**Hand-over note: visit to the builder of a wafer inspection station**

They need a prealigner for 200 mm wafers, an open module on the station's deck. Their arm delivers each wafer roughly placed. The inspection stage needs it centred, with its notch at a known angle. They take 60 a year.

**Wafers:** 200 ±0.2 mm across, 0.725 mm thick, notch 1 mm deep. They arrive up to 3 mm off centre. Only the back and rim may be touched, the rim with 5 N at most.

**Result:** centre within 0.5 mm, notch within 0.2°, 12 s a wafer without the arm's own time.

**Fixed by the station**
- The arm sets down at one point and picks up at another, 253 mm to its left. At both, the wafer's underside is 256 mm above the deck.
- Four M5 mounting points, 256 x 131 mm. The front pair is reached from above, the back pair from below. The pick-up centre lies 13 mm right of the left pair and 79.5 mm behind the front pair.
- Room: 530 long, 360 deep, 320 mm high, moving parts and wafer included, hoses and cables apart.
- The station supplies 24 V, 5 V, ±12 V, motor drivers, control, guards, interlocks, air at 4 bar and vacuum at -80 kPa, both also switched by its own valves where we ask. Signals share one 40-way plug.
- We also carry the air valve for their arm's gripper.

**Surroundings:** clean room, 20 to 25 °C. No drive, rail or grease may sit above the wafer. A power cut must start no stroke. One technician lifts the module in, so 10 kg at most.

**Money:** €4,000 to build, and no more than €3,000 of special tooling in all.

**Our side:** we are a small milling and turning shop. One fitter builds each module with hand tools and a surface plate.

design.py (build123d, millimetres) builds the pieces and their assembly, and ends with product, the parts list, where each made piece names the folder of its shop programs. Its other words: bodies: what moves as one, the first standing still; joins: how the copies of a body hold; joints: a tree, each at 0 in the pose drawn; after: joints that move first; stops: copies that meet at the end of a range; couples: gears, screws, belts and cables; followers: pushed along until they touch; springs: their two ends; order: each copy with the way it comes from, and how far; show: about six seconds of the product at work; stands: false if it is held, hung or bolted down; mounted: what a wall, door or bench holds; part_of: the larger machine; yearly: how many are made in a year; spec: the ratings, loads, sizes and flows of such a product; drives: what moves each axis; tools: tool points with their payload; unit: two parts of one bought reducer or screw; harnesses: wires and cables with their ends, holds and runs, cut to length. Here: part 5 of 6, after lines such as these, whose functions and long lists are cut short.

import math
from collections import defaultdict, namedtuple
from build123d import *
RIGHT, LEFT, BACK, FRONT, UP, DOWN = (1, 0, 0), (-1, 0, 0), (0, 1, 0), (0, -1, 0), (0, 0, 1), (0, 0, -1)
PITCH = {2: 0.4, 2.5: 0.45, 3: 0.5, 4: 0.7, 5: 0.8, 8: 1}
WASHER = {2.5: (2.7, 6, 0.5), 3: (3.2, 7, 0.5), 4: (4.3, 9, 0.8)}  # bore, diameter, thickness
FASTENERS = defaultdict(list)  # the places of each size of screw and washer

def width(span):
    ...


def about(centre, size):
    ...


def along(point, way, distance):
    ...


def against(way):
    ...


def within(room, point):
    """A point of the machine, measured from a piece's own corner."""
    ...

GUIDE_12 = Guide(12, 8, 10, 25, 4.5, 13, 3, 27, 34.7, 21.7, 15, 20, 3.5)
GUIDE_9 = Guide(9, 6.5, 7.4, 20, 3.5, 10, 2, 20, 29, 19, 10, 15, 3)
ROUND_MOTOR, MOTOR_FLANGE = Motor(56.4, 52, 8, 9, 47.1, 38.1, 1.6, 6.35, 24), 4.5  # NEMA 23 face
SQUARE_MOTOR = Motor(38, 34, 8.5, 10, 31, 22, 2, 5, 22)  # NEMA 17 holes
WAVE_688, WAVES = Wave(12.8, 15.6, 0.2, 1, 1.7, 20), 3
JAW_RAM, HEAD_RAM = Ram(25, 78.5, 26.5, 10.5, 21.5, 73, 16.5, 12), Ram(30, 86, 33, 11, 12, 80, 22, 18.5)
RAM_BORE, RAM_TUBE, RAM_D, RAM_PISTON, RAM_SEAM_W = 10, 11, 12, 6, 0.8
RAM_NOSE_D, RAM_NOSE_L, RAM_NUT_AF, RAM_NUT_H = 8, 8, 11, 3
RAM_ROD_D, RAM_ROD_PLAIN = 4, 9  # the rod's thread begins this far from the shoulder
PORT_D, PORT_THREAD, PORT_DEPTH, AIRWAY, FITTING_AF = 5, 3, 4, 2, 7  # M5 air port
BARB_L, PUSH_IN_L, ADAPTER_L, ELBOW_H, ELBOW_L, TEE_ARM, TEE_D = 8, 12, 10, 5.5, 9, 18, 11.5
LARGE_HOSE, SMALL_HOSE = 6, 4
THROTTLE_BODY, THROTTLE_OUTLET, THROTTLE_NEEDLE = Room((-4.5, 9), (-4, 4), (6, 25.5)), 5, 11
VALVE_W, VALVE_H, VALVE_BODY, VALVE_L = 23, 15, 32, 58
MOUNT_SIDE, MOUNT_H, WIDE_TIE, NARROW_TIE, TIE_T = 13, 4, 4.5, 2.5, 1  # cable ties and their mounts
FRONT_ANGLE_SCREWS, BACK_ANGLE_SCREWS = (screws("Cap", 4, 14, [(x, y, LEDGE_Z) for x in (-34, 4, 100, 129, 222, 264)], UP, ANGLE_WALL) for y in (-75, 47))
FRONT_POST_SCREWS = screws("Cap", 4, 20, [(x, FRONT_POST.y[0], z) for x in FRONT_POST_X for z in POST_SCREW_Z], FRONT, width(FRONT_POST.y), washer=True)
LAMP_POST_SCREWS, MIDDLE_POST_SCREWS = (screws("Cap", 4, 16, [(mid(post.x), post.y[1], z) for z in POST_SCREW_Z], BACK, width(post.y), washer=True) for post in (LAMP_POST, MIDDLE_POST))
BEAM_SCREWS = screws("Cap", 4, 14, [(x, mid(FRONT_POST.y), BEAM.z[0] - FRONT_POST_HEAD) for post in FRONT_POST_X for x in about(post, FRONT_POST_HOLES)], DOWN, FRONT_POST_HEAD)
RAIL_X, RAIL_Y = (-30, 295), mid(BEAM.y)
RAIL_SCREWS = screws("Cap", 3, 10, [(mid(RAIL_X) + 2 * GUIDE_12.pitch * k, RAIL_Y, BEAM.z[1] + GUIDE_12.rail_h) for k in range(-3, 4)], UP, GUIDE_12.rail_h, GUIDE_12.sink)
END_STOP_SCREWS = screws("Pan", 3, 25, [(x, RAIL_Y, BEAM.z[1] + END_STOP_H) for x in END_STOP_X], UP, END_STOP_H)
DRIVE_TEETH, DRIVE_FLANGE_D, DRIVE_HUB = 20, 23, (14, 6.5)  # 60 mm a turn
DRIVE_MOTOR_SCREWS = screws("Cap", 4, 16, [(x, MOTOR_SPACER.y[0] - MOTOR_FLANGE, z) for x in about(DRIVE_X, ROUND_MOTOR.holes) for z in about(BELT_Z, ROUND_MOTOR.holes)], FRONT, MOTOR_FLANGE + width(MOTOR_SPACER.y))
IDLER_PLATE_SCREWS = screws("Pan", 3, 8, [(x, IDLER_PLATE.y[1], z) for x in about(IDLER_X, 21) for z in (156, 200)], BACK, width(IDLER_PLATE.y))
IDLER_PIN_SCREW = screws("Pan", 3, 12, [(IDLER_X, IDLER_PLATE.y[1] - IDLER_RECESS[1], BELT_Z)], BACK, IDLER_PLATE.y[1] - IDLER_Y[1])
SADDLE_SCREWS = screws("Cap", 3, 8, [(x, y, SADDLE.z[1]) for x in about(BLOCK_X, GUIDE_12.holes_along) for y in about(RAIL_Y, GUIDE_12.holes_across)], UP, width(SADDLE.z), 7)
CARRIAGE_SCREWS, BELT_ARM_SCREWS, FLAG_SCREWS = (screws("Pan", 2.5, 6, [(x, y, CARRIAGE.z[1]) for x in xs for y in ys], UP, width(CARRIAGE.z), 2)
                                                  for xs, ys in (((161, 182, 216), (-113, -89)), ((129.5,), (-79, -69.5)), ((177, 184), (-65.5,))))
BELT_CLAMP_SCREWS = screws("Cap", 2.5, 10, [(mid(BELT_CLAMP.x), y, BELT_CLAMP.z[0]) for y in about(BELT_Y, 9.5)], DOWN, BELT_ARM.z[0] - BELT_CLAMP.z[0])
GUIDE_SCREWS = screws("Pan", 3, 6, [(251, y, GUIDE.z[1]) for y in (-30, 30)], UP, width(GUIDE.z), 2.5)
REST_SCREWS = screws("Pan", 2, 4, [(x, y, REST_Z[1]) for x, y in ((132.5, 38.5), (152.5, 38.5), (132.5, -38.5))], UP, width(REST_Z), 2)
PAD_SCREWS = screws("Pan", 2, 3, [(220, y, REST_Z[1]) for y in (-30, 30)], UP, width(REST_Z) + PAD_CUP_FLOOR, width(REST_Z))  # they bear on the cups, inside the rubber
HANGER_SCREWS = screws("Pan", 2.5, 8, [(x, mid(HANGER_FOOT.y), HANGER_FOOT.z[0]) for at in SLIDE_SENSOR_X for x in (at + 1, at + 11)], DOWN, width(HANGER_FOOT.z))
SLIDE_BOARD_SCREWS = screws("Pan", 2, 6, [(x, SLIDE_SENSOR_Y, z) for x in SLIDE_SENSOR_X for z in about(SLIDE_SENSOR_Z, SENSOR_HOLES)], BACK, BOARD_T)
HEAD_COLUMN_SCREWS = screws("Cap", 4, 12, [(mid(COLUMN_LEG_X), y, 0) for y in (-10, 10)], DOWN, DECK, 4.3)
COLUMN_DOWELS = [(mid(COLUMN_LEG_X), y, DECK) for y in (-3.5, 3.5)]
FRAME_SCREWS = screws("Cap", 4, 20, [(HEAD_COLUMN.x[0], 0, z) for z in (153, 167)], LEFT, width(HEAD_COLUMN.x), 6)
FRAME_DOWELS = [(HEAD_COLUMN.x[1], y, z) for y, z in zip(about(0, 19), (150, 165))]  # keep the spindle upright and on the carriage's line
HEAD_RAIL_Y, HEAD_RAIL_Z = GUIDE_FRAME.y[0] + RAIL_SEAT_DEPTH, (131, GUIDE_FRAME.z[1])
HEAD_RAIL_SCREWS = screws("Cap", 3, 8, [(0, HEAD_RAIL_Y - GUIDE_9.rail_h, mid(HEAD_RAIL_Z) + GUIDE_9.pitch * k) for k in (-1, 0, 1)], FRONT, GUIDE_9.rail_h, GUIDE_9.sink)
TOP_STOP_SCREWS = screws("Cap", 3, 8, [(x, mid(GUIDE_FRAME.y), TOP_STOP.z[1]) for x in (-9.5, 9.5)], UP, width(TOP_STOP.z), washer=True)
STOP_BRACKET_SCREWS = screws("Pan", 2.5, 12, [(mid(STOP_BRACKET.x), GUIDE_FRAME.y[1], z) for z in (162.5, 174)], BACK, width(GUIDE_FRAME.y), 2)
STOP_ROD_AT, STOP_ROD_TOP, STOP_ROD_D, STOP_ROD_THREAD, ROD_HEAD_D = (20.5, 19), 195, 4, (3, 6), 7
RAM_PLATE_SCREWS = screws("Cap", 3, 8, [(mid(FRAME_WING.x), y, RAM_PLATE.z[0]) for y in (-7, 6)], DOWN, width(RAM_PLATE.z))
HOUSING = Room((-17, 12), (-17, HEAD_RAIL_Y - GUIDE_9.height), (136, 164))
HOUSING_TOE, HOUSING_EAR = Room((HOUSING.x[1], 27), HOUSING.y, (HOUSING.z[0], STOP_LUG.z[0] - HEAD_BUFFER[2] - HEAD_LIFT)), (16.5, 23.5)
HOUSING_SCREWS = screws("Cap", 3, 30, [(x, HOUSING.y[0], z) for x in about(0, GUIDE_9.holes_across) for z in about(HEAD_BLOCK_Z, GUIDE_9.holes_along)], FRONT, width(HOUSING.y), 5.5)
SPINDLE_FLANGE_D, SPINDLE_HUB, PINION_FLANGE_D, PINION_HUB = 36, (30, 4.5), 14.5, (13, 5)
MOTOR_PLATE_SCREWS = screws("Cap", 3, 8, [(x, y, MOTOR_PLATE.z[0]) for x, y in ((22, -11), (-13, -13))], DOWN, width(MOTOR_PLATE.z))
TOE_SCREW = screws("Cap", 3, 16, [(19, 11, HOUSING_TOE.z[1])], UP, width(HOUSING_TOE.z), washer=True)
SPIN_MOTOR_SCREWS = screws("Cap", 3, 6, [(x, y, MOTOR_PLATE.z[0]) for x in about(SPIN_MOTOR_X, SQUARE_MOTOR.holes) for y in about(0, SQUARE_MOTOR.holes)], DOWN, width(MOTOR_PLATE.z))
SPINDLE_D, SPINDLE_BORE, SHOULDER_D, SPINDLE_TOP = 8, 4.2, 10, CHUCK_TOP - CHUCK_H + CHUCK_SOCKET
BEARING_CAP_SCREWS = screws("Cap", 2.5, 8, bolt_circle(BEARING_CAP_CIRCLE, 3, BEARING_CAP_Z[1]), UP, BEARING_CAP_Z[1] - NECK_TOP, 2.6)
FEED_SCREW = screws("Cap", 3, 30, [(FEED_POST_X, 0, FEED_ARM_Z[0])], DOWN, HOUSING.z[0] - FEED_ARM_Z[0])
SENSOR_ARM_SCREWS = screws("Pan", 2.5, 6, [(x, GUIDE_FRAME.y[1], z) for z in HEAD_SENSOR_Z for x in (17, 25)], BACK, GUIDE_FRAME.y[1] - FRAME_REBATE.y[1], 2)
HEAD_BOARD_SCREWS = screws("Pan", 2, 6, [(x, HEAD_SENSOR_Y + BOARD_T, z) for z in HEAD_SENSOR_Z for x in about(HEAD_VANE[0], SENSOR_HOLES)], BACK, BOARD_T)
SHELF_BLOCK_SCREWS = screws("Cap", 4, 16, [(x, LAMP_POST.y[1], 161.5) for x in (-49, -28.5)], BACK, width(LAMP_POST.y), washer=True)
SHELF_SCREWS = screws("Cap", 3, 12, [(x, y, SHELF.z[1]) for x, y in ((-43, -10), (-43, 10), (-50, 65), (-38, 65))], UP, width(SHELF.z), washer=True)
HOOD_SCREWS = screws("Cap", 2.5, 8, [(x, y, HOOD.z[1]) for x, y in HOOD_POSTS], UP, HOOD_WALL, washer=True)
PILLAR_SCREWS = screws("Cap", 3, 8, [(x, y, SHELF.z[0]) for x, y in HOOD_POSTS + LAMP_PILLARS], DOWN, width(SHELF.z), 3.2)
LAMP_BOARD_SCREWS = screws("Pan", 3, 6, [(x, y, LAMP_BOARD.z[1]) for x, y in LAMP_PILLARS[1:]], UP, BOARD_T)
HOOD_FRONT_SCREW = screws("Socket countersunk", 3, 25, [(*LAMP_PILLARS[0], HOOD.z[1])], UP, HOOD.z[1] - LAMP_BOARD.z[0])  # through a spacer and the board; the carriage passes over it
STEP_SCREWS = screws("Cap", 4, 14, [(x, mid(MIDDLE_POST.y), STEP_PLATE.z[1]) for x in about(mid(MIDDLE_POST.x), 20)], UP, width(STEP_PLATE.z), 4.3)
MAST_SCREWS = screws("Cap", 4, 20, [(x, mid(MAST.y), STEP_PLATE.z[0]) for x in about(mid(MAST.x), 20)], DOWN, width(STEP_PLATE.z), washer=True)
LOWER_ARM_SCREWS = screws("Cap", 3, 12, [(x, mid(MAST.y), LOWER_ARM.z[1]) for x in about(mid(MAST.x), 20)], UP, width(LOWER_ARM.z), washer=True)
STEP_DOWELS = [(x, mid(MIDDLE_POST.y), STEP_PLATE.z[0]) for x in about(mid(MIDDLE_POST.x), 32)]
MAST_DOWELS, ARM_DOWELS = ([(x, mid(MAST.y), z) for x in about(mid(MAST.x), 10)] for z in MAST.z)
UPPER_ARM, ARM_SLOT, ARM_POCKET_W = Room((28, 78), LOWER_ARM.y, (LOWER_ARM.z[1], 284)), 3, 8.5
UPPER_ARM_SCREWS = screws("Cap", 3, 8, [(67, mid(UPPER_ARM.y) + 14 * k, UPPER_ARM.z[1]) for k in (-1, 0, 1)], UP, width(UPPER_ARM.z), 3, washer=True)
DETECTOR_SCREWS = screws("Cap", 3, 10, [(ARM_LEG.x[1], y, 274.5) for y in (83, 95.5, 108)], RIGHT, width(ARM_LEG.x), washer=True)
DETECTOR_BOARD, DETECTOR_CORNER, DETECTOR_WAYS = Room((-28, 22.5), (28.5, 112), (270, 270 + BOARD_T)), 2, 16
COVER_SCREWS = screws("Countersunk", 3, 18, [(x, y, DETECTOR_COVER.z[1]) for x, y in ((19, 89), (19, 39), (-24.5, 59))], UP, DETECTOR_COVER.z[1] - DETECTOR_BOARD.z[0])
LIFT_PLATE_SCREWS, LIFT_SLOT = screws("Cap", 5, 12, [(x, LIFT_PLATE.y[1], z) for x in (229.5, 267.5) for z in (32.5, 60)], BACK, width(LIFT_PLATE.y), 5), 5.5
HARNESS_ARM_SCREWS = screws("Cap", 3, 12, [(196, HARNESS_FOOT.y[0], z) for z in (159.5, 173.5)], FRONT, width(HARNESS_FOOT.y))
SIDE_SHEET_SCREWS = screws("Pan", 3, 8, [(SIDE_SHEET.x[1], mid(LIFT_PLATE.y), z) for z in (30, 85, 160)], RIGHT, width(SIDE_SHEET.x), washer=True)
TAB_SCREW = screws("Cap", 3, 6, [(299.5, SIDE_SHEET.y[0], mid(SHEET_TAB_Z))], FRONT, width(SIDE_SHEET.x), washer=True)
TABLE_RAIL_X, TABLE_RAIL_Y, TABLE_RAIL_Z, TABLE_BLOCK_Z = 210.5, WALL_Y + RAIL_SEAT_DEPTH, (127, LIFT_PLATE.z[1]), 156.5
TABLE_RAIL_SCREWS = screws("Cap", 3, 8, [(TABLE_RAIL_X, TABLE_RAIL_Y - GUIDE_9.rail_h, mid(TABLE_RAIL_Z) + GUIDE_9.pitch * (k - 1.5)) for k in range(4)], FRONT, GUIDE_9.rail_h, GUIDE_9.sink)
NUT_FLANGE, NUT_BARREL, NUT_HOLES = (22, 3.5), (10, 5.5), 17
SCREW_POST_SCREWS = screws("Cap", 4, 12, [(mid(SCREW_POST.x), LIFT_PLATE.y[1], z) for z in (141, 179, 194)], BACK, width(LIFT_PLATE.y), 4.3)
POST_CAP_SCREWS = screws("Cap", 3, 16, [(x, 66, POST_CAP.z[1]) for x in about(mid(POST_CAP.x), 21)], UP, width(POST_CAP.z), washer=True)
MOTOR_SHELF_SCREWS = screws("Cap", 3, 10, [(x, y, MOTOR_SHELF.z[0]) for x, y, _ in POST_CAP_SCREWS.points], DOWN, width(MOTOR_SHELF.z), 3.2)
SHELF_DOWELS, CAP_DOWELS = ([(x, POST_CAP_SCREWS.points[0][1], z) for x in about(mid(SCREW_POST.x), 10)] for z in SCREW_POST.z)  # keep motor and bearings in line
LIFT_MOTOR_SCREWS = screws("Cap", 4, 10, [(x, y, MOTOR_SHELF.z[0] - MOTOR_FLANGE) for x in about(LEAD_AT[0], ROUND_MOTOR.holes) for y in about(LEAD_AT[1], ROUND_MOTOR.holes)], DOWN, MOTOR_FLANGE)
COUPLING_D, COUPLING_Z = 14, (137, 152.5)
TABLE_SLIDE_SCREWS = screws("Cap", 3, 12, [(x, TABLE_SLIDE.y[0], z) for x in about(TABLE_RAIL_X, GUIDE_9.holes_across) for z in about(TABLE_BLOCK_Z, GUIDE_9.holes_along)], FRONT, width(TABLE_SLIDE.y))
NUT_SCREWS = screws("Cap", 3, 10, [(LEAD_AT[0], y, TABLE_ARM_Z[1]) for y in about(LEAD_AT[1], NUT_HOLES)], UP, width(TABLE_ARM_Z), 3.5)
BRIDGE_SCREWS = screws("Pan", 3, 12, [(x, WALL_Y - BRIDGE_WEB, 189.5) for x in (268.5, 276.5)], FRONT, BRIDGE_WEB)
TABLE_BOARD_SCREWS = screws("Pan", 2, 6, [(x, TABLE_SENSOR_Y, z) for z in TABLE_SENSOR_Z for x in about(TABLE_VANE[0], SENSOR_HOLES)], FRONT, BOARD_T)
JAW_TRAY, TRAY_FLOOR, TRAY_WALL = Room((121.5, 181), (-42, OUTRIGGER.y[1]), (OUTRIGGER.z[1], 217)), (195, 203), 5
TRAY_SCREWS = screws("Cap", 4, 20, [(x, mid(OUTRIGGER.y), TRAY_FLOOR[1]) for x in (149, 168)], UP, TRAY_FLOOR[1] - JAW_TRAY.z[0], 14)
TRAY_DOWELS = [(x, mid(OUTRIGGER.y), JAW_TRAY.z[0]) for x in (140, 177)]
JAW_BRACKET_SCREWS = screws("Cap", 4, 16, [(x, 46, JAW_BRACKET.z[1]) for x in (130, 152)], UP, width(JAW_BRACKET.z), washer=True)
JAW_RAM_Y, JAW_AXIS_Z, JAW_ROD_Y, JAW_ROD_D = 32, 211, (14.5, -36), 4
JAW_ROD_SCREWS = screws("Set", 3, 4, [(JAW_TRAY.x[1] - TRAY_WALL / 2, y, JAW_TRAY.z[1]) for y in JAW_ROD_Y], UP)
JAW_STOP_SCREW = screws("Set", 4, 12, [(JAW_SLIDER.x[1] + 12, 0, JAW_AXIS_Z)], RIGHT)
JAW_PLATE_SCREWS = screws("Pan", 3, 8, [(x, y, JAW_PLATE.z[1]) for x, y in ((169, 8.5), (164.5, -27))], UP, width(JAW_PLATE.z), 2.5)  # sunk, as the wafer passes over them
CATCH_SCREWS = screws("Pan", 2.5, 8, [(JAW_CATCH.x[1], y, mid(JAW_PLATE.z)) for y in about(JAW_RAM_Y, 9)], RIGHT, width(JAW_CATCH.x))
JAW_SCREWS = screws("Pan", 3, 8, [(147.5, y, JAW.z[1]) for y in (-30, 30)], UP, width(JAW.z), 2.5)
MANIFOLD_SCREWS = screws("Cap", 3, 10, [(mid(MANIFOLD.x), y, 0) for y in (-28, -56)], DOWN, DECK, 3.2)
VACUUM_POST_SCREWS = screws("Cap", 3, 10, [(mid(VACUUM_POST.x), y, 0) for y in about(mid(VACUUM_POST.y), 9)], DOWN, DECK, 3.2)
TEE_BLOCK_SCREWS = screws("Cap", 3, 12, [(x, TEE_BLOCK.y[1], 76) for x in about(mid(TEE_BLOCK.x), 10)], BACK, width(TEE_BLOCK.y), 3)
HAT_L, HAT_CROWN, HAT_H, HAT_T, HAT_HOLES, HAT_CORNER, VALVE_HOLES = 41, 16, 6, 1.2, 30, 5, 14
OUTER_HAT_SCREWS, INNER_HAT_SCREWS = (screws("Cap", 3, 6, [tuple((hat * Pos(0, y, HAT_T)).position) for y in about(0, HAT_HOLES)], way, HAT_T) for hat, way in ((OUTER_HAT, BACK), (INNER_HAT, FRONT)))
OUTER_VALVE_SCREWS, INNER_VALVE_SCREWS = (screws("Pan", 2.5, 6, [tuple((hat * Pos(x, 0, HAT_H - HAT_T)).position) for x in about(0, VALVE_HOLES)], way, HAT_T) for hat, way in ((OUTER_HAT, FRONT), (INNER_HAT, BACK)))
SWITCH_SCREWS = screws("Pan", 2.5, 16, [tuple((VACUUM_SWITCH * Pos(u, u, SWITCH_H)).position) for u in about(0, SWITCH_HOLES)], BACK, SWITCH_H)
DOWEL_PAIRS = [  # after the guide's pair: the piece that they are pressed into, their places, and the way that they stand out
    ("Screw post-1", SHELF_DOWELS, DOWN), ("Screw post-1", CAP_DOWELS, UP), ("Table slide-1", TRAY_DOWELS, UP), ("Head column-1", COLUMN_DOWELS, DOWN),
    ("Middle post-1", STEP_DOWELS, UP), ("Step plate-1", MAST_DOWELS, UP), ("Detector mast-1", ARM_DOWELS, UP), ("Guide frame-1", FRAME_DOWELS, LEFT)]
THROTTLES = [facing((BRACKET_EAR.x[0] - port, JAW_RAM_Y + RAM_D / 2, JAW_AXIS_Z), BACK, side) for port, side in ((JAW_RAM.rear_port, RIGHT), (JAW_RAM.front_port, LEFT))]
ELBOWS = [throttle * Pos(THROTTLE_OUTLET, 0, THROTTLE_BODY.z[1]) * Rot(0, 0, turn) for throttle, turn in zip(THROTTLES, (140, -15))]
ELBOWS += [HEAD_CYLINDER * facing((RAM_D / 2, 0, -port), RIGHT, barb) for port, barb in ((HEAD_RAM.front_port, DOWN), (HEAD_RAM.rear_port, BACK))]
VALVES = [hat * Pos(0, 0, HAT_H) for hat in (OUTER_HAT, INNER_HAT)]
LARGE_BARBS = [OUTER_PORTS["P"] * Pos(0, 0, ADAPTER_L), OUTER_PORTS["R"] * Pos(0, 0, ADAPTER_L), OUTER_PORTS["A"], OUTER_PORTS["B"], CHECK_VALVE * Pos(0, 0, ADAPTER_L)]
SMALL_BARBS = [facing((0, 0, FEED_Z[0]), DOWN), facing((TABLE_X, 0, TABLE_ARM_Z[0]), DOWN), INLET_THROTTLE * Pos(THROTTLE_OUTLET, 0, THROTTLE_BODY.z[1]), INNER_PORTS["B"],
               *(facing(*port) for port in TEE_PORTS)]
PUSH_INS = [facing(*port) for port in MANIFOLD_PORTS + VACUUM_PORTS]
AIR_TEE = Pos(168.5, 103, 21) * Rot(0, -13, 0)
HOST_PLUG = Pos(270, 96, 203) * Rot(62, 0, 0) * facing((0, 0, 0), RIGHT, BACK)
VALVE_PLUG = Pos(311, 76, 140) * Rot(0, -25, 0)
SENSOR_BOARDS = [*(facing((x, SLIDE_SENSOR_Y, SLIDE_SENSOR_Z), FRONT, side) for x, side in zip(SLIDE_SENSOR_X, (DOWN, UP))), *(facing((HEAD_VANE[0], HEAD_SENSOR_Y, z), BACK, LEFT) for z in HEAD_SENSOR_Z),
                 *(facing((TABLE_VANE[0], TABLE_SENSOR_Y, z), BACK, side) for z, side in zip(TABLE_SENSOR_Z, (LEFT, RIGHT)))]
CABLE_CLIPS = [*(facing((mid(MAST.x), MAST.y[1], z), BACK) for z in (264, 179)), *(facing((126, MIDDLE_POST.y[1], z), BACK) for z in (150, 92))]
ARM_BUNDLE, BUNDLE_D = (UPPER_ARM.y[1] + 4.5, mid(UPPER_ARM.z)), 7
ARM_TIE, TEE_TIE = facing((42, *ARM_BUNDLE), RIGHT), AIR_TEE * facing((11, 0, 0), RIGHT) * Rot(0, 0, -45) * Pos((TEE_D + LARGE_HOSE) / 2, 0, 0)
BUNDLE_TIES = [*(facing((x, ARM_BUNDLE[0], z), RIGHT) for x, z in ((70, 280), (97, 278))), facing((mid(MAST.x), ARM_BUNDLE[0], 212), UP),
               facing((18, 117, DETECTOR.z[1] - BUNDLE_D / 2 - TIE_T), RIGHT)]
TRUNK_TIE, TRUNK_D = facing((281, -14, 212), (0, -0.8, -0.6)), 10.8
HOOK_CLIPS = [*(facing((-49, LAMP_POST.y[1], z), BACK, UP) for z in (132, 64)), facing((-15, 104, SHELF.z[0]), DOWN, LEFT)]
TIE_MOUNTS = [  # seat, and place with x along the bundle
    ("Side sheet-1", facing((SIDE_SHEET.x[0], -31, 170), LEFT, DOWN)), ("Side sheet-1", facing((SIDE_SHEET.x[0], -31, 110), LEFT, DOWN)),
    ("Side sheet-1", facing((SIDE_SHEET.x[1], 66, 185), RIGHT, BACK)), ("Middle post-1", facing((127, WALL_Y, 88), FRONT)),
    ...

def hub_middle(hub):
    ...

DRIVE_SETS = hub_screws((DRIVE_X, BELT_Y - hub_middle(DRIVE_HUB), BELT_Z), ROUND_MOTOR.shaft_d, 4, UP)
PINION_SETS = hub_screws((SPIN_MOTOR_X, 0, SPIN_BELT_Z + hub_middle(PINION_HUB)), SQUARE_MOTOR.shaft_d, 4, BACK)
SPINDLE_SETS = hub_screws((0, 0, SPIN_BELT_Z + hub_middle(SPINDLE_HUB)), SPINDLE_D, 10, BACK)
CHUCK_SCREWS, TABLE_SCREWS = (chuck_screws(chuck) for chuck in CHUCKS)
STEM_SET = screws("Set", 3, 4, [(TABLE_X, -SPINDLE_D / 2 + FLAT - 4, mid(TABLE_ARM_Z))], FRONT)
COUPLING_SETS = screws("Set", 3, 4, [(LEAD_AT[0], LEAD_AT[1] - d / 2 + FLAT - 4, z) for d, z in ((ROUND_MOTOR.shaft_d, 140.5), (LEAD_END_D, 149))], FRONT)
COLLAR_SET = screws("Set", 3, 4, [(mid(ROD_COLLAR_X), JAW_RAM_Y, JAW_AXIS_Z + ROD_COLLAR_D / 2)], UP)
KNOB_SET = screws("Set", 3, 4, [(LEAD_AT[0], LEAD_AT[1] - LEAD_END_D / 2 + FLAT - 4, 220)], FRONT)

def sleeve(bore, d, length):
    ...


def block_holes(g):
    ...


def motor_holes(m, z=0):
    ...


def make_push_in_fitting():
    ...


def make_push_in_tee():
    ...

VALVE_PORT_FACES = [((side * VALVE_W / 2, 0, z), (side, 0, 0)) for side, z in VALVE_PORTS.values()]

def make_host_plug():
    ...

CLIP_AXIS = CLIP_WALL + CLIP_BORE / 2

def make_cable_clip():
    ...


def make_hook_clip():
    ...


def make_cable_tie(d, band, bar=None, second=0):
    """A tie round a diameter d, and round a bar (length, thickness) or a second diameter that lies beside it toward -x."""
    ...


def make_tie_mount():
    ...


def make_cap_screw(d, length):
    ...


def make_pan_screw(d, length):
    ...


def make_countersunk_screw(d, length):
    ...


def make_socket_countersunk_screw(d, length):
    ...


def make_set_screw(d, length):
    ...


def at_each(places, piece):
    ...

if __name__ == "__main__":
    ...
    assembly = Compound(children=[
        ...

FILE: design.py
        *at_each(PUSH_INS, make_push_in_fitting()),  # Push-in fitting
        AIR_TEE * make_push_in_tee(),  # Push-in tee-1
        HOST_PLUG * make_host_plug(),  # Host plug-1
        *at_each(CABLE_CLIPS, make_cable_clip()),  # Cable clip
        *at_each(HOOK_CLIPS, make_hook_clip()),  # Hook clip
        *at_each([place for _, place in TIE_MOUNTS], make_tie_mount()),  # Tie mount
        ARM_TIE * make_cable_tie(BUNDLE_D, WIDE_TIE, bar=(ARM_BUNDLE[0] - UPPER_ARM.y[0], width(UPPER_ARM.z))),  # Arm tie-1
        TEE_TIE * make_cable_tie(LARGE_HOSE, NARROW_TIE, second=TEE_D),  # Tee tie-1
        TRUNK_TIE * make_cable_tie(TRUNK_D, NARROW_TIE),  # Trunk tie-1
        *at_each(BUNDLE_TIES, make_cable_tie(BUNDLE_D, NARROW_TIE)),  # Bundle tie

        *at_each(FASTENERS["Cap screw M2.5x8"], make_cap_screw(2.5, 8)),  # Cap screw M2.5x8
        *at_each(FASTENERS["Cap screw M2.5x10"], make_cap_screw(2.5, 10)),  # Cap screw M2.5x10
        *at_each(FASTENERS["Cap screw M3x6"], make_cap_screw(3, 6)),  # Cap screw M3x6
        *at_each(FASTENERS["Cap screw M3x8"], make_cap_screw(3, 8)),  # Cap screw M3x8
        *at_each(FASTENERS["Cap screw M3x10"], make_cap_screw(3, 10)),  # Cap screw M3x10
        *at_each(FASTENERS["Cap screw M3x12"], make_cap_screw(3, 12)),  # Cap screw M3x12
        *at_each(FASTENERS["Cap screw M3x16"], make_cap_screw(3, 16)),  # Cap screw M3x16
        *at_each(FASTENERS["Cap screw M3x30"], make_cap_screw(3, 30)),  # Cap screw M3x30
        *at_each(FASTENERS["Cap screw M4x10"], make_cap_screw(4, 10)),  # Cap screw M4x10
        *at_each(FASTENERS["Cap screw M4x12"], make_cap_screw(4, 12)),  # Cap screw M4x12
        *at_each(FASTENERS["Cap screw M4x14"], make_cap_screw(4, 14)),  # Cap screw M4x14
        *at_each(FASTENERS["Cap screw M4x16"], make_cap_screw(4, 16)),  # Cap screw M4x16
        *at_each(FASTENERS["Cap screw M4x20"], make_cap_screw(4, 20)),  # Cap screw M4x20
        *at_each(FASTENERS["Cap screw M5x12"], make_cap_screw(5, 12)),  # Cap screw M5x12
        *at_each(FASTENERS["Countersunk screw M3x18"], make_countersunk_screw(3, 18)),  # Countersunk screw M3x18
        *at_each(FASTENERS["Socket countersunk screw M3x25"], make_socket_countersunk_screw(3, 25)),  # Socket countersunk screw M3x25
        *at_each(FASTENERS["Pan screw M2x3"], make_pan_screw(2, 3)),  # Pan screw M2x3
        *at_each(FASTENERS["Pan screw M2x4"], make_pan_screw(2, 4)),  # Pan screw M2x4
        *at_each(FASTENERS["Pan screw M2x6"], make_pan_screw(2, 6)),  # Pan screw M2x6
        *at_each(FASTENERS["Pan screw M2.5x6"], make_pan_screw(2.5, 6)),  # Pan screw M2.5x6
        *at_each(FASTENERS["Pan screw M2.5x8"], make_pan_screw(2.5, 8)),  # Pan screw M2.5x8
        *at_each(FASTENERS["Pan screw M2.5x12"], make_pan_screw(2.5, 12)),  # Pan screw M2.5x12
        *at_each(FASTENERS["Pan screw M2.5x16"], make_pan_screw(2.5, 16)),  # Pan screw M2.5x16
        *at_each(FASTENERS["Pan screw M3x6"], make_pan_screw(3, 6)),  # Pan screw M3x6
        *at_each(FASTENERS["Pan screw M3x8"], make_pan_screw(3, 8)),  # Pan screw M3x8
        *at_each(FASTENERS["Pan screw M3x12"], make_pan_screw(3, 12)),  # Pan screw M3x12
        *at_each(FASTENERS["Pan screw M3x25"], make_pan_screw(3, 25)),  # Pan screw M3x25
        *at_each(FASTENERS["Set screw M3x4"], make_set_screw(3, 4)),  # Set screw M3x4
        *at_each(FASTENERS["Set screw M3x10"], make_set_screw(3, 10)),  # Set screw M3x10
        *at_each(FASTENERS["Set screw M4x12"], make_set_screw(4, 12)),  # Set screw M4x12
        *at_each(FASTENERS["Washer M2.5"], sleeve(*WASHER[2.5])),  # Washer M2.5
        *at_each(FASTENERS["Washer M3"], sleeve(*WASHER[3])),  # Washer M3
        *at_each(FASTENERS["Washer M4"], sleeve(*WASHER[4])),  # Washer M4
    ])


# ---- Parts list
ALUMINIUM, STAINLESS, ACETAL, BLACK = "aluminium 6061-T6", "stainless steel 303", "acetal (POM)", "black anodised"


def made(material, finish, *names, **more):
    return {name: {"folder": name.lower().replace(" ", "_"), "material": material, "finish": finish, **more} for name in names}


def bought(what, material, finish, grams, threads=(), **more):
    return {"bought": what, "material": material, "finish": finish, "grams": grams, **({"threads": list(threads)} if threads else {}), **more}


def thread(d, start, way, length, male=False):
    return {"male": male, "d": d, "pitch": PITCH[d], "from": start, "to": along(start, way, length)}


def fastener(name):
    kind, size = name.split()[0], name.split()[-1]
    if kind == "Countersunk":
        return bought(f"cross-recessed countersunk screw {size}", "stainless steel 304", "stainless steel", 1, [thread(COVER_SCREWS.d, (0, 0, -2), DOWN, COVER_SCREWS.length - 2, True)])
    return {"bought": {"Cap": "ISO4762", "Socket": "ISO10642", "Pan": "ISO7045", "Set": "ISO4026", "Washer": "ISO7089"}[kind] + " " + size, "finish": "stainless steel"}


def guide_unit(name, g, length, rail_grams, block_grams):
    what = f"profile rail and carriage miniature {g.rail_w}, standard, {length} long"
    return {f"{name} rail": bought(what, "stainless steel 440C", "ground steel", rail_grams),
            f"{name} block": bought(what, "stainless steel 440C", "ground steel", block_grams, [thread(3, p, DOWN, g.thread_depth) for p in block_holes(g)])}


def cylinder_unit(name, ram):
    what = f"round air cylinder {RAM_BORE} x {ram.stroke}, double-acting, body {ram.length} long, 31 N at 4 bar"
    body_threads = [thread(RAM_NOSE_D, (0, 0, 0), UP, RAM_NOSE_L, True), *(thread(PORT_D, (RAM_D / 2, 0, -z), LEFT, PORT_THREAD + 0.5) for z in (ram.front_port, ram.rear_port))]
    return {f"{name} cylinder body": bought(what, "stainless steel 304", "polished stainless steel", 34, body_threads),
            f"{name} cylinder rod": bought(what, "stainless steel 303", "chrome", 10, [thread(RAM_ROD_D, (0, 0, ram.rod_out), DOWN, ram.rod_out - RAM_ROD_PLAIN, True)])}


def hub_threads(bore, hub):
    return [thread(3, along((0, 0, hub_middle(hub)), way, bore / 2), way, (hub[0] - bore) / 2) for way in (RIGHT, BACK)]


def wave_washer(wave, grams):
    what = f"wave spring washer for bearings, {wave.d} x {wave.bore} x {wave.thickness}, {wave.free} high when free, {wave.newtons} N at {wave.fitted}"
    return bought(what, "spring steel", "bright steel", grams, flexible=True)


STUD = thread(PORT_D, (0, 0, 0), DOWN, PORT_THREAD, True)
THROTTLE_THREADS, ADAPTER_THREADS = ([STUD, thread(PORT_D, mouth, DOWN, PORT_DEPTH)] for mouth in ((THROTTLE_OUTLET, 0, THROTTLE_BODY.z[1]), (0, 0, ADAPTER_L)))
ROUND_STEPPER, SQUARE_STEPPER = "round stepper motor 56 x 52, 1.8 degrees, 24 V 1.2 A, 0.5 N m", "stepper motor 38 x 34, 0.9 degrees, 24 V 0.6 A, 0.1 N m"
LEAD_UNIT, VALVE_UNIT = "lead screw Tr8 x 2 with turned ends and flanged nut", "pneumatic solenoid valve 5/2, latching, M5, common exhaust, 24 V DC 2 W"
PIECES = {
    **made(ALUMINIUM, BLACK, "Left foot", "Middle foot", "Right foot", "Front angle", "Back angle", "Front post", "Lamp post", "Middle post", "Rail beam", "Idler plate", "Saddle",
           "Carriage plate", "Belt arm", "Belt clamp", "Sensor hanger", "Head column", "Guide frame", "Top stop", "Stop bracket", "Motor plate", "Feed post", "Sensor arm",
           "Shelf block", "Lamp shelf", "Hood post", "Lamp pillar", "Lamp hood", "Step plate", "Detector mast", "Lower arm", "Upper arm", "Detector body", "Cover spacer",
           "Detector cover", "Jaw slider", "Jaw plate", "Jaw catch", "Rod collar", "Lift plate", "Screw post", "Post cap", "Motor shelf", "Table slide", "Sensor bridge",
           "Cylinder bracket", "Harness arm", "Bearing cap", "End stop", "Hood spacer", "Manifold", "Vacuum post", "Tee block"),
    **made(ALUMINIUM, BLACK, "Spindle housing", threads=[thread(STOP_ROD_THREAD[0], within(HOUSING, (*STOP_ROD_AT, HOUSING_TOE.z[1])), DOWN, width(HOUSING_TOE.z))]),
    **made(ALUMINIUM, BLACK, "Jaw tray", threads=[thread(JAW_STOP_SCREW.d, within(JAW_TRAY, (JAW_TRAY.x[1], 0, JAW_AXIS_Z)), LEFT, TRAY_WALL)]),
    **made(ALUMINIUM, "aluminium", "Motor spacer", "Hand disc", "Vacuum feed", "Chuck hub"),
    **made("aluminium 5052-H32", "aluminium", "Side sheet"),
    **made(STAINLESS, "stainless steel", "Idler pin", "Pad cup", "Rod cap", "Spindle", "Table stem", "Spring post"),
    **made(STAINLESS, "stainless steel", "Stop rod", threads=[thread(STOP_ROD_THREAD[0], (0, 0, 0), DOWN, STOP_ROD_THREAD[1], True)]),
    **made("stainless steel 304", "stainless steel", "Carriage flag", "Nut plate", "Cylinder plate", "Valve bracket", "Jaw spring"),
    **made(ACETAL, "white plastic", "Chuck", "Centring jaw", "Wafer rest"),
    **made("PEEK", "#c4bcab plastic", "Wafer guide"),

    **made("FR4", "green", "Sensor board", "Lamp board", "Detector board"),
    **guide_unit("Carriage", GUIDE_12, width(RAIL_X), 210, 34),
    **guide_unit("Head", GUIDE_9, width(HEAD_RAIL_Z), 21, 16),
    **guide_unit("Table", GUIDE_9, width(TABLE_RAIL_Z), 29, 16),
    **cylinder_unit("Head", HEAD_RAM),
    **cylinder_unit("Jaw", JAW_RAM),
    "Round motor case": bought(ROUND_STEPPER, "die-cast aluminium", "aluminium", 170),
    "Round motor stator": bought(ROUND_STEPPER, "laminated steel", "#58b878 paint", 350),
    "Round motor shaft": bought(ROUND_STEPPER, "stainless steel", "ground steel", 19),
    "Square motor case": bought(SQUARE_STEPPER, "die-cast aluminium", "#8d7f78 paint", 55, [thread(3, p, DOWN, 4.5) for p in motor_holes(SQUARE_MOTOR)]),
    "Square motor stator": bought(SQUARE_STEPPER, "laminated steel", "black paint", 105),
    "Square motor shaft": bought(SQUARE_STEPPER, "stainless steel", "ground steel", 8),
    "Drive pulley": bought("timing pulley HTD 3M, 20 teeth, 6 mm belt, bore 6.35", "aluminium 6061", "aluminium", 8, hub_threads(ROUND_MOTOR.shaft_d, DRIVE_HUB)),
    "Idler pulley": bought("timing idler pulley HTD 3M, 20 teeth, 6 mm belt, bore 11", "aluminium 6061", "aluminium", 5),
    "Spindle pulley": bought("timing pulley GT2, 54 teeth, 6 mm belt, bore 8", "aluminium 6061", "aluminium", 28, hub_threads(SPINDLE_D, SPINDLE_HUB)),
    "Motor pulley": bought("timing pulley GT2, 18 teeth, 6 mm belt, bore 5", "aluminium 6061", "aluminium", 4, hub_threads(SQUARE_MOTOR.shaft_d, PINION_HUB)),
    "Carriage belt": bought("timing belt round-tooth 3 mm, 6 wide, endless, 690 long, 230 teeth", "rubber", "black rubber", 10, flexible=True),
    "Spindle belt": bought("timing belt round-tooth 2 mm, 6 wide, endless, 174 long, 87 teeth", "rubber PU", "#7a4a2e rubber", 1.5, flexible=True),
    "Lead screw": bought(LEAD_UNIT, "stainless steel 304", "steel", 20),
    "Lead nut": bought(LEAD_UNIT, "brass", "brass", 11, [thread(3, (0, y, 0), DOWN, NUT_FLANGE[1]) for y in about(0, NUT_HOLES)]),
    "Coupling": bought("slit shaft coupling 14 x 15.5, bores 6.35 and 5", "aluminium 7075", "aluminium", 5,
                       [thread(3, (0, -COUPLING_D / 2, z - COUPLING_Z[0]), BACK, 3.8) for _, _, z in COUPLING_SETS.points]),
    "Small bearing inner": {"bought": "BEARING 685"},
    "Small bearing outer": {"bought": "BEARING 685"},
    "Lead bearing inner": {"bought": "BEARING 625"},
    "Lead bearing outer": {"bought": "BEARING 625"},
    "Spindle bearing inner": {"bought": "BEARING 688"},
    "Spindle bearing outer": {"bought": "BEARING 688"},
    "Wave washer": wave_washer(WAVE_688, 0.1),
    "Feed bush": bought("sintered bronze bush 5 x 8 x 4", "sintered bronze", "bronze", 0.8),
    "Feed seal": {"bought": "ORING 5x1.5", "material": "rubber FKM"},
    "Chuck seal": {"bought": "ORING 8x1", "material": "rubber FKM"},
    "Chuck insert": {"bought": "INSERT M3x4"},
    "Buffer": bought("self-adhesive urethane buffer 7 x 4, 90 Shore A", "rubber PU", "black rubber", 0.15),
    "Head buffer": bought("urethane washer 7 x 4 x 3, 90 Shore A", "rubber PU", "black rubber", 0.1),
    "Table buffer": bought("self-adhesive urethane washer 22 x 17 x 2, 70 Shore A", "rubber PU", "black rubber", 0.4),
    "Jaw rod": bought(f"hardened ground shaft 4 g6 x {width(JAW_TRAY.x)}", "stainless steel 440C", "ground steel", 5.8),
    "Jaw bush": bought("long linear ball bush 4 x 8 x 23, no seals", "stainless steel 440C", "ground steel", 4),
    "Slide washer": bought("self-adhesive thrust washer 12 x 4.3 x 0.5", "UHMW-PE", "black plastic", 0.05),
    "Dowel": {"bought": "ISO2338 2.5x8"},
    "Lock nut": {"bought": "ISO4032 M4"},
    "Tab nut": {"bought": "ISO4032 M3", "finish": "stainless steel"},
    "Nose nut": bought("cylinder nose nut M8 x 1, 11 across flats", "brass", "nickel", 1.4, [thread(RAM_NOSE_D, (0, 0, 0), UP, RAM_NUT_H)]),
    "Grip pad": bought("self-adhesive vented wafer grip ring 9.5 x 4.3 x 3", "rubber FKM", "#5fa9b5 rubber", 0.3),
    "Filter glass": bought("infrared pass filter glass 30 x 76 x 1", "glass", "#1c1f22 plastic", 6),
    "Valve body": bought(VALVE_UNIT, "aluminium", "aluminium", 28, [*(thread(PORT_D, p, against(way), PORT_DEPTH) for p, way in VALVE_PORT_FACES), *(thread(2.5, (x, 0, 0), UP, 6) for x in about(0, VALVE_HOLES))]),
    "Valve coil": bought(VALVE_UNIT, "copper and epoxy", "dark grey plastic", 32),
    "Vacuum switch": bought("diaphragm vacuum switch, -20 to -80 kPa, 24 V 0.1 A", "PBT", "light grey plastic", 18),
    "Speed controller": bought("air speed controller M5, needle and check valve, meter-out", "brass", "nickel", 20, THROTTLE_THREADS),
    "Banjo elbow": bought("banjo hose elbow M5, 4 mm tube", "brass", "brass", 7, [STUD]),
    "Port adapter": bought("port extension fitting M5, 10 long", "brass", "nickel", 3, ADAPTER_THREADS),
    "Port plug": bought("screw plug M5 with sealing ring", "steel", "blackened steel", 1.2, [STUD]),
    "Exhaust throttle": bought("pneumatic exhaust throttle M5 with silencer, needle and lock nut", "brass", "nickel", 7, [STUD]),
    "Inlet throttle": bought("pneumatic one-way throttle M5, needle and lock nut, meter-in", "brass", "nickel", 20, THROTTLE_THREADS),
    "Check valve": bought("pneumatic check valve M5, 10 long, free flow toward its stud", "brass", "nickel", 3, ADAPTER_THREADS),
    "Large barb": bought("hose barb fitting M5, 6 mm tube", "brass", "brass", 2.5, [STUD]),
    "Small barb": bought("hose barb fitting M5, 4 mm tube", "brass", "brass", 2, [STUD]),
    "Push-in fitting": bought("miniature push-in fitting M5, 4 mm tube, straight", "brass", "nickel", 3.5, [STUD]),
    "Push-in tee": bought("push-in union tee, 6 mm tube", "PBT", "black plastic", 7),
    "Light switch": bought("slotted photo-interrupter 13.7 x 5 x 10, 5 mm gap, 5 V 20 mA", "PC", "black plastic", 0.8),
    "Rim photodiode": bought("split silicon photodiode, two cells 5 x 10 with a common cathode, on a 10-pad chip carrier 16.5 x 14.5", "alumina", "dark grey plastic", 1),
    "Sensor socket": bought("JST XH 3 side-entry board socket", "PA66", "#d98a4a plastic", 0.4),
    "Lamp socket": bought("JST XH 2 side-entry board socket", "PA66", "#d98a4a plastic", 0.3),
    "Detector socket": bought(f"JST XH {DETECTOR_WAYS} side-entry board socket", "PA66", "#d98a4a plastic", 2),
    "Host plug": bought("crimp socket plug 2 x 20, 2.54 pitch, polarised", "PBT", "dark grey plastic", 7),
    "Cable clip": bought("self-adhesive cable clip, 8 mm", "PA66", "light grey plastic", 0.6),
    "Hook clip": bought("self-adhesive cable hook clip, 7 x 16", "PA66", "light grey plastic", 0.5),
    "Tie mount": bought("self-adhesive cable tie mount 13 x 13", "PA66", "light grey plastic", 0.3),
    **{name: bought("cable tie 4.5 wide, trimmed", "PA66", "white plastic", grams, flexible=True) for name, grams in (("Motor tie", 1.2), ("Arm tie", 0.8))},
    **{name: bought("cable tie 2.5 wide, trimmed", "PA66", "white plastic", 0.15, flexible=True) for name in ("Tee tie", "Trunk tie", "Bundle tie")},
    **{name: fastener(name) for name in FASTENERS},
}


# ---- Order of assembly
def copies(name, first, last):
    return [f"{name}-{k}" for k in range(first, last + 1)]


def heads(*sets):
    return [copy for s in sets for copy in s.copies + s.washers]


def fit(names, way, *sets, travel=30):
    """The step that brings copies in from way, and those that drive their screws."""
    steps = [{"put": [names] if isinstance(names, str) else names, "from": way, "travel": travel}]
    for s in sets:
        steps += [{"put": group, "from": s.way, "travel": s.length + s.sink + 2} for group in (s.washers, s.copies) if group]
    return steps


def bench(name, first, *steps):
    return {"group": name, "steps": [{"put": [first] if isinstance(first, str) else first}, *steps]}


def axis_of(place, way=UP):
    return [round(v, 4) for v in (place * Pos(way)).position - place.position]


def point_of(place, point):
    return [round(v, 2) for v in (place * Pos(point)).position]


def screw_in(name, places, *numbers):
    return [step for k in numbers for step in fit(f"{name}-{k}", axis_of(places[k - 1]), travel=6)]


def rail_steps(name, s, covered, way):
    """A rail is screwed down with its block on it; the block is pushed along way to free the covered screws."""
    late = [s.copies[k] for k in covered]
    return [*fit([f"{name} rail-1", f"{name} block-1"], s.way), *fit([copy for copy in s.copies if copy not in late], s.way, travel=16),
            {**fit(late, s.way, travel=16)[0], "aside": {f"{name} block-1": along((0, 0, 0), way, 30)}}]


def stick_mounts(*seats):
    return [step for k, (seat, place) in enumerate(TIE_MOUNTS, 1) if seat in seats for step in fit(f"Tie mount-{k}", axis_of(place), travel=6)]


def bearing(name, k):
    return [f"{name} bearing inner-{k}", f"{name} bearing outer-{k}"]


def dowel_pair(k):
    return copies("Dowel", 2 * k + 3, 2 * k + 4)


def press_dowels(points):
    return [step for k, (_, places, way) in enumerate(DOWEL_PAIRS) if places == points for step in fit(dowel_pair(k), way)]


def motor(name, k):
    return [f"{name} motor {part}-{k}" for part in ("case", "stator", "shaft")]


ORDER = [
    *(bench(f"sensor {k}", f"Sensor board-{k}", *fit(f"Light switch-{k}", axis_of(place, DOWN)), *fit(f"Sensor socket-{k}", axis_of(place))) for k, place in enumerate(SENSOR_BOARDS, 1)),
    *(bench(f"chuck {k}", f"Chuck-{k}", *fit(copies("Chuck insert", 3 * k - 2, 3 * k), DOWN), *fit(f"Chuck seal-{k}", DOWN), *fit(f"Chuck hub-{k}", DOWN, sets[0]))
      for k, sets in enumerate((CHUCK_SCREWS, TABLE_SCREWS), 1)),
    # base frame
    bench("column", "Head column-1", *press_dowels(COLUMN_DOWELS)),
    bench("middle post", "Middle post-1", *press_dowels(STEP_DOWELS)),
    bench("left foot", "Left foot-1", *fit("@column", UP, HEAD_COLUMN_SCREWS), *fit("Manifold-1", UP, MANIFOLD_SCREWS), *screw_in("Push-in fitting", PUSH_INS, *range(1, 9))),
    bench("middle foot", "Middle foot-1", *fit("Vacuum post-1", UP, VACUUM_POST_SCREWS), *screw_in("Push-in fitting", PUSH_INS, 9, 10), *fit("Port plug-1", UP, travel=6)),
    {"put": ["Front angle-1"]},
    *fit("@left foot", DOWN), *fit("@middle foot", DOWN), *fit("Right foot-1", DOWN, FRONT_ANGLE_SCREWS),
    *fit("Back angle-1", UP, BACK_ANGLE_SCREWS), *stick_mounts("Right foot-1"),
    *fit(copies("Front post", 1, 2), FRONT, FRONT_POST_SCREWS),
    *fit("Lamp post-1", BACK, LAMP_POST_SCREWS), *fit("@middle post", BACK, MIDDLE_POST_SCREWS),
    # spindle head; its endless belt goes on with both pulleys in it
    bench("spin stage", "Spindle belt-1", *fit("Spindle pulley-1", UP), *fit("Motor pulley-1", UP)),
    bench("feed", "Vacuum feed-1", *fit("Feed seal-1", UP), *fit("Feed bush-1", UP), *screw_in("Small barb", SMALL_BARBS, 1)),
    bench("shaft", "Spindle-1", *fit(bearing("Spindle", 1), DOWN, travel=55), *fit(bearing("Spindle", 2), UP)),
    bench("spindle", "Spindle housing-1", *fit("@shaft", UP, travel=110), *fit("Wave washer-1", UP), *fit("Bearing cap-1", UP, BEARING_CAP_SCREWS),
          *fit("Motor plate-1", DOWN, MOTOR_PLATE_SCREWS, TOE_SCREW), *fit(motor("Square", 1), UP, SPIN_MOTOR_SCREWS), *fit("@spin stage", DOWN, *SPINDLE_SETS, *PINION_SETS),
          *fit("Feed post-1", DOWN), *fit("@feed", DOWN, FEED_SCREW), *fit("@chuck 1", UP, *CHUCK_SCREWS[1:])),
    bench("head", "Guide frame-1", *press_dowels(FRAME_DOWELS), *rail_steps("Head", HEAD_RAIL_SCREWS, (0, 1), UP), *fit("Stop bracket-1", FRONT, STOP_BRACKET_SCREWS),
          *fit("Top stop-1", UP, TOP_STOP_SCREWS), *fit("@spindle", FRONT, HOUSING_SCREWS, travel=70), *fit("Head buffer-1", RIGHT, travel=10), *fit("Stop rod-1", UP, travel=50),
          *fit("Cylinder plate-1", DOWN, RAM_PLATE_SCREWS), *fit("Nose nut-1", FRONT), *fit("Lock nut-2", FRONT), *fit(["Head cylinder body-1", "Head cylinder rod-1"], DOWN), *fit("Rod cap-1", UP),
          *screw_in("Banjo elbow", ELBOWS, 3, 4), *fit(copies("Sensor arm", 1, 2), RIGHT, SENSOR_ARM_SCREWS), *fit("@sensor 3", BACK), *fit("@sensor 4", BACK, HEAD_BOARD_SCREWS)),
    *fit("@head", RIGHT, FRAME_SCREWS),
    # rail beam; its endless belt is hung on the drive pulley, and the idler goes into its slack loop
    bench("drive motor", motor("Round", 1), *fit("Motor spacer-1", BACK), *fit("Drive pulley-1", BACK, *DRIVE_SETS), {"put": ["Motor tie-1"], "in_place": "tied"}),
    bench("idler", "Idler pulley-1", *fit(bearing("Small", 1), FRONT), *fit(bearing("Small", 2), BACK), *fit("Idler pin-1", FRONT), *fit("Idler plate-1", BACK, IDLER_PIN_SCREW)),
    bench("beam", "Rail beam-1", *rail_steps("Carriage", RAIL_SCREWS, (3,), RIGHT), *fit(copies("End stop", 1, 2), UP, END_STOP_SCREWS),
          *fit("@drive motor", FRONT, DRIVE_MOTOR_SCREWS), *fit("Carriage belt-1", BACK), *fit("@idler", BACK, IDLER_PLATE_SCREWS),
          *fit("Saddle-1", UP, SADDLE_SCREWS), *fit("Buffer-1", LEFT), *fit("Buffer-2", RIGHT, travel=55), *fit("Belt arm-1", BACK), *fit("Belt clamp-1", BACK, BELT_CLAMP_SCREWS),
          *fit(copies("Sensor hanger", 1, 2), DOWN, HANGER_SCREWS), *fit("@sensor 1", BACK), *fit("@sensor 2", BACK, SLIDE_BOARD_SCREWS)),
    *fit("@beam", UP, BEAM_SCREWS),
    # lift table, valves and vacuum switch
    bench("table", "Table slide-1", *press_dowels(TRAY_DOWELS), *fit(["Lead screw-1", "Lead nut-1"], DOWN, NUT_SCREWS, travel=65), *fit(bearing("Lead", 1), DOWN), *fit(bearing("Lead", 2), UP),
          *fit("Table stem-1", UP, STEM_SET), *screw_in("Small barb", SMALL_BARBS, 2), *fit("@chuck 2", UP, *TABLE_SCREWS[1:])),
    bench("post cap", "Post cap-1", *fit("Table buffer-2", DOWN)),
    bench("lift drive", "Screw post-1", *press_dowels(SHELF_DOWELS), *press_dowels(CAP_DOWELS), *fit("Table buffer-1", UP),
          *fit("@table", UP, travel=70), *fit("@post cap", UP, POST_CAP_SCREWS),
          *fit("Hand disc-1", UP, KNOB_SET), *fit("Coupling-1", DOWN), *fit("Motor shelf-1", DOWN, MOTOR_SHELF_SCREWS), *fit(motor("Round", 2), DOWN, LIFT_MOTOR_SCREWS, COUPLING_SETS)),
    bench("outer valve", ["Valve body-1", "Valve coil-1"], *fit("Valve bracket-1", FRONT, OUTER_VALVE_SCREWS), *fit(copies("Port adapter", 1, 2), RIGHT), *screw_in("Large barb", LARGE_BARBS, 1, 2, 3, 4)),
    bench("inner valve", ["Valve body-2", "Valve coil-2"], *fit("Valve bracket-2", BACK, INNER_VALVE_SCREWS), *fit("Exhaust throttle-1", UP),
          *fit("Check valve-1", UP), *fit("Inlet throttle-1", DOWN), *screw_in("Large barb", LARGE_BARBS, 5), *screw_in("Small barb", SMALL_BARBS, 3, 4)),
    bench("tee block", "Tee block-1", *screw_in("Small barb", SMALL_BARBS, 5, 6, 7)),
    bench("lift", "Lift plate-1", *rail_steps("Table", TABLE_RAIL_SCREWS, (1,), UP), *fit("@inner valve", FRONT, INNER_HAT_SCREWS),
          *fit("Sensor bridge-1", FRONT, BRIDGE_SCREWS), *fit("@sensor 5", FRONT), *fit("@sensor 6", FRONT, TABLE_BOARD_SCREWS),
          *fit("@lift drive", FRONT, SCREW_POST_SCREWS, TABLE_SLIDE_SCREWS, travel=80), *fit("@outer valve", BACK, OUTER_HAT_SCREWS),
          *fit("@tee block", BACK, TEE_BLOCK_SCREWS), *fit("Vacuum switch-1", BACK, SWITCH_SCREWS), *fit("Harness arm-1", LEFT, HARNESS_ARM_SCREWS, travel=65)),
    bench("side sheet", "Side sheet-1", *fit("Tab nut-1", BACK, TAB_SCREW)),
    {"put": ["@lift"], "path": [[0, 1, 0], [0, 0, 220]]}, *fit("@side sheet", RIGHT, LIFT_PLATE_SCREWS, SIDE_SHEET_SCREWS), *stick_mounts("Harness arm-1"),
    # centring jaw
    bench("mast", "Detector mast-1", *press_dowels(ARM_DOWELS)),
    bench("step", "Step plate-1", *press_dowels(MAST_DOWELS), *fit("@mast", UP, MAST_SCREWS)),
    *fit("@step", UP, STEP_SCREWS), *fit("Cylinder bracket-1", UP, JAW_BRACKET_SCREWS),
    bench("slider", "Jaw slider-1", *fit("Jaw bush-1", LEFT)),
    bench("collar", "Rod collar-1", *fit("Slide washer-1", LEFT)),
    bench("tray", "Jaw tray-1", *fit("Spring post-2", UP), *fit("Lock nut-1", RIGHT, JAW_STOP_SCREW)),
    bench("jaw plate", "Jaw plate-1", *fit("Spring post-1", DOWN), *fit("Jaw catch-1", RIGHT, CATCH_SCREWS)),
    *fit("@tray", UP, TRAY_SCREWS), *fit("@slider", UP), *fit(copies("Jaw rod", 1, 2), LEFT, JAW_ROD_SCREWS, travel=62),
    *fit(["Jaw cylinder body-1", "Jaw cylinder rod-1"], LEFT, travel=45), *fit("Nose nut-2", RIGHT, travel=42), *fit("@collar", RIGHT, COLLAR_SET, travel=8),
    *screw_in("Speed controller", THROTTLES, 1, 2), *screw_in("Banjo elbow", ELBOWS, 1, 2),
    *fit("@jaw plate", UP, JAW_PLATE_SCREWS, travel=45), *fit("Jaw spring-1", LEFT), *fit("Centring jaw-1", UP, JAW_SCREWS),
    # lamp
    *fit("Shelf block-1", UP, SHELF_BLOCK_SCREWS),
    bench("lamp board", "Lamp board-1", *fit("Lamp socket-1", UP)),
    bench("lamp", "Lamp shelf-1", *fit(copies("Hood post", 1, 2) + copies("Lamp pillar", 1, 3), UP, PILLAR_SCREWS), *fit("@lamp board", UP, LAMP_BOARD_SCREWS)),
    *fit("@lamp", UP, SHELF_SCREWS), *fit("Hood spacer-1", UP), *fit("Lamp hood-1", UP, HOOD_SCREWS, HOOD_FRONT_SCREW),
    # carriage
    bench("carriage", "Carriage plate-1", *fit(copies("Dowel", 1, 2), UP), *fit("Wafer guide-1", UP, GUIDE_SCREWS), *fit(copies("Wafer rest", 1, 3), UP, REST_SCREWS),
          *fit(copies("Pad cup", 1, 2), UP), *fit(copies("Grip pad", 1, 2), UP, PAD_SCREWS)),
    *fit("@carriage", UP, CARRIAGE_SCREWS, BELT_ARM_SCREWS), *fit("Carriage flag-1", DOWN), *fit("Nut plate-1", DOWN, FLAG_SCREWS),
    # detector
    *fit("Lower arm-1", UP, LOWER_ARM_SCREWS),
    bench("detector board", "Detector board-1", *fit("Rim photodiode-1", DOWN), *fit("Detector socket-1", UP)),
    bench("detector", "Detector body-1", *fit("Filter glass-1", DOWN), *fit("Upper arm-1", RIGHT, DETECTOR_SCREWS), *fit("@detector board", UP),
          *fit(copies("Cover spacer", 1, 3), UP), *fit("Detector cover-1", UP, COVER_SCREWS)),
    *fit("@detector", UP, UPPER_ARM_SCREWS),
    # clips, and what hangs on the hoses and the harness
    *screw_in("Cable clip", CABLE_CLIPS, *range(1, len(CABLE_CLIPS) + 1)), *screw_in("Hook clip", HOOK_CLIPS, *range(1, len(HOOK_CLIPS) + 1)),
    *stick_mounts("Front angle-1", "Back angle-1", "Front post-1", "Middle post-1", "Rail beam-1", "Step plate-1", "Lift plate-1", "Side sheet-1", "Square motor case-1"),
    *fit("Push-in tee-1", BACK), *fit("Host plug-1", UP),
    *({"put": [copy], "in_place": "tied"} for copy in ("Arm tie-1", "Tee tie-1", "Trunk tie-1", *copies("Bundle tie", 1, len(BUNDLE_TIES)))),
]

# ---- Hoses and wiring
# The host feeds and fuses everything, and holds the stepper drivers, the controller, the stop button and the interlocks.
# 24 V 0.2 A, host plug: both valve coils (each on a bridge: a pulse sets the valve, and a reversed one resets it) and the vacuum switch (an input).
# 5 V 0.15 A, host plug: six light switches, each with its own input: carriage at chuck and at table, head down and up, table down and up.
# +-12 V 0.1 A, host plug: detector board, which returns six signals, each paired with a ground.
# 12 V 0.05 A, lamp pair: the infrared diodes.
# Stepper drivers, 24 V, each motor by its own six leads: carriage 1.2 A a phase, chuck 0.6 A, and lift 0.5 A, at which a stall pushes about 250 N.
# Air, 4 bar: blue hose to both valves. The inner valve lifts and lowers the head; it latches, so a stop or a power cut starts no stroke.
# A check valve in its inlet holds the head when the air fails. Its exhaust throttle sets the speed down; a meter-in throttle sets the speed up, from an empty cylinder too.
# The outer valve works, through the amber pair, the jaw of the host's handling arm
# Manifold, switched by the host: chuck vacuum, jaw shut, jaw open, table vacuum. The vacuum switch watches the table; the host watches the turning chuck.
def end(copy, by, place, point, out=UP, **more):
    return {"on": copy, "by": by, "at": point_of(place, point), "out": axis_of(place, out), **more}


def barb(size, k):
    return end(f"{size} barb-{k}", "fitting", {"Large": LARGE_BARBS, "Small": SMALL_BARBS}[size][k - 1], (0, 0, BARB_L))


def elbow(k):
    return end(f"Banjo elbow-{k}", "fitting", ELBOWS[k - 1], (ELBOW_L, 0, ELBOW_H), RIGHT)


def push_in(k):
    return end(f"Push-in fitting-{k}", "fitting", PUSH_INS[k - 1], (0, 0, PUSH_IN_L))


def tee(way):
    return end("Push-in tee-1", "fitting", AIR_TEE, along((0, 0, 0), way, TEE_ARM), way, drawn="Push-in tee-1")


def socket(board, **more):
    return {"board": board, "ref": "J1", "keyed": "numbered sleeve", **more}


def valve_leads(k):
    return end(f"Valve coil-{k}", "lead", VALVES[k - 1], (VALVE_W / 2, 4, VALVE_L - 12), RIGHT)


def valve_plug(way, mate):
    """One half of the inline pair at which the outer valve is unplugged."""
    return {"by": "JST SM 2", "at": point_of(VALVE_PLUG, (0, 0, 0)), "out": axis_of(VALVE_PLUG, way), "row": BACK, "mates": mate}


def to_host(at, out):
    return {"by": "open", "at": at, "out": out}


def clip(k):
    return {"by": f"Cable clip-{k}", "at": point_of(CABLE_CLIPS[k - 1], (0, 0, CLIP_AXIS)), "along": DOWN}
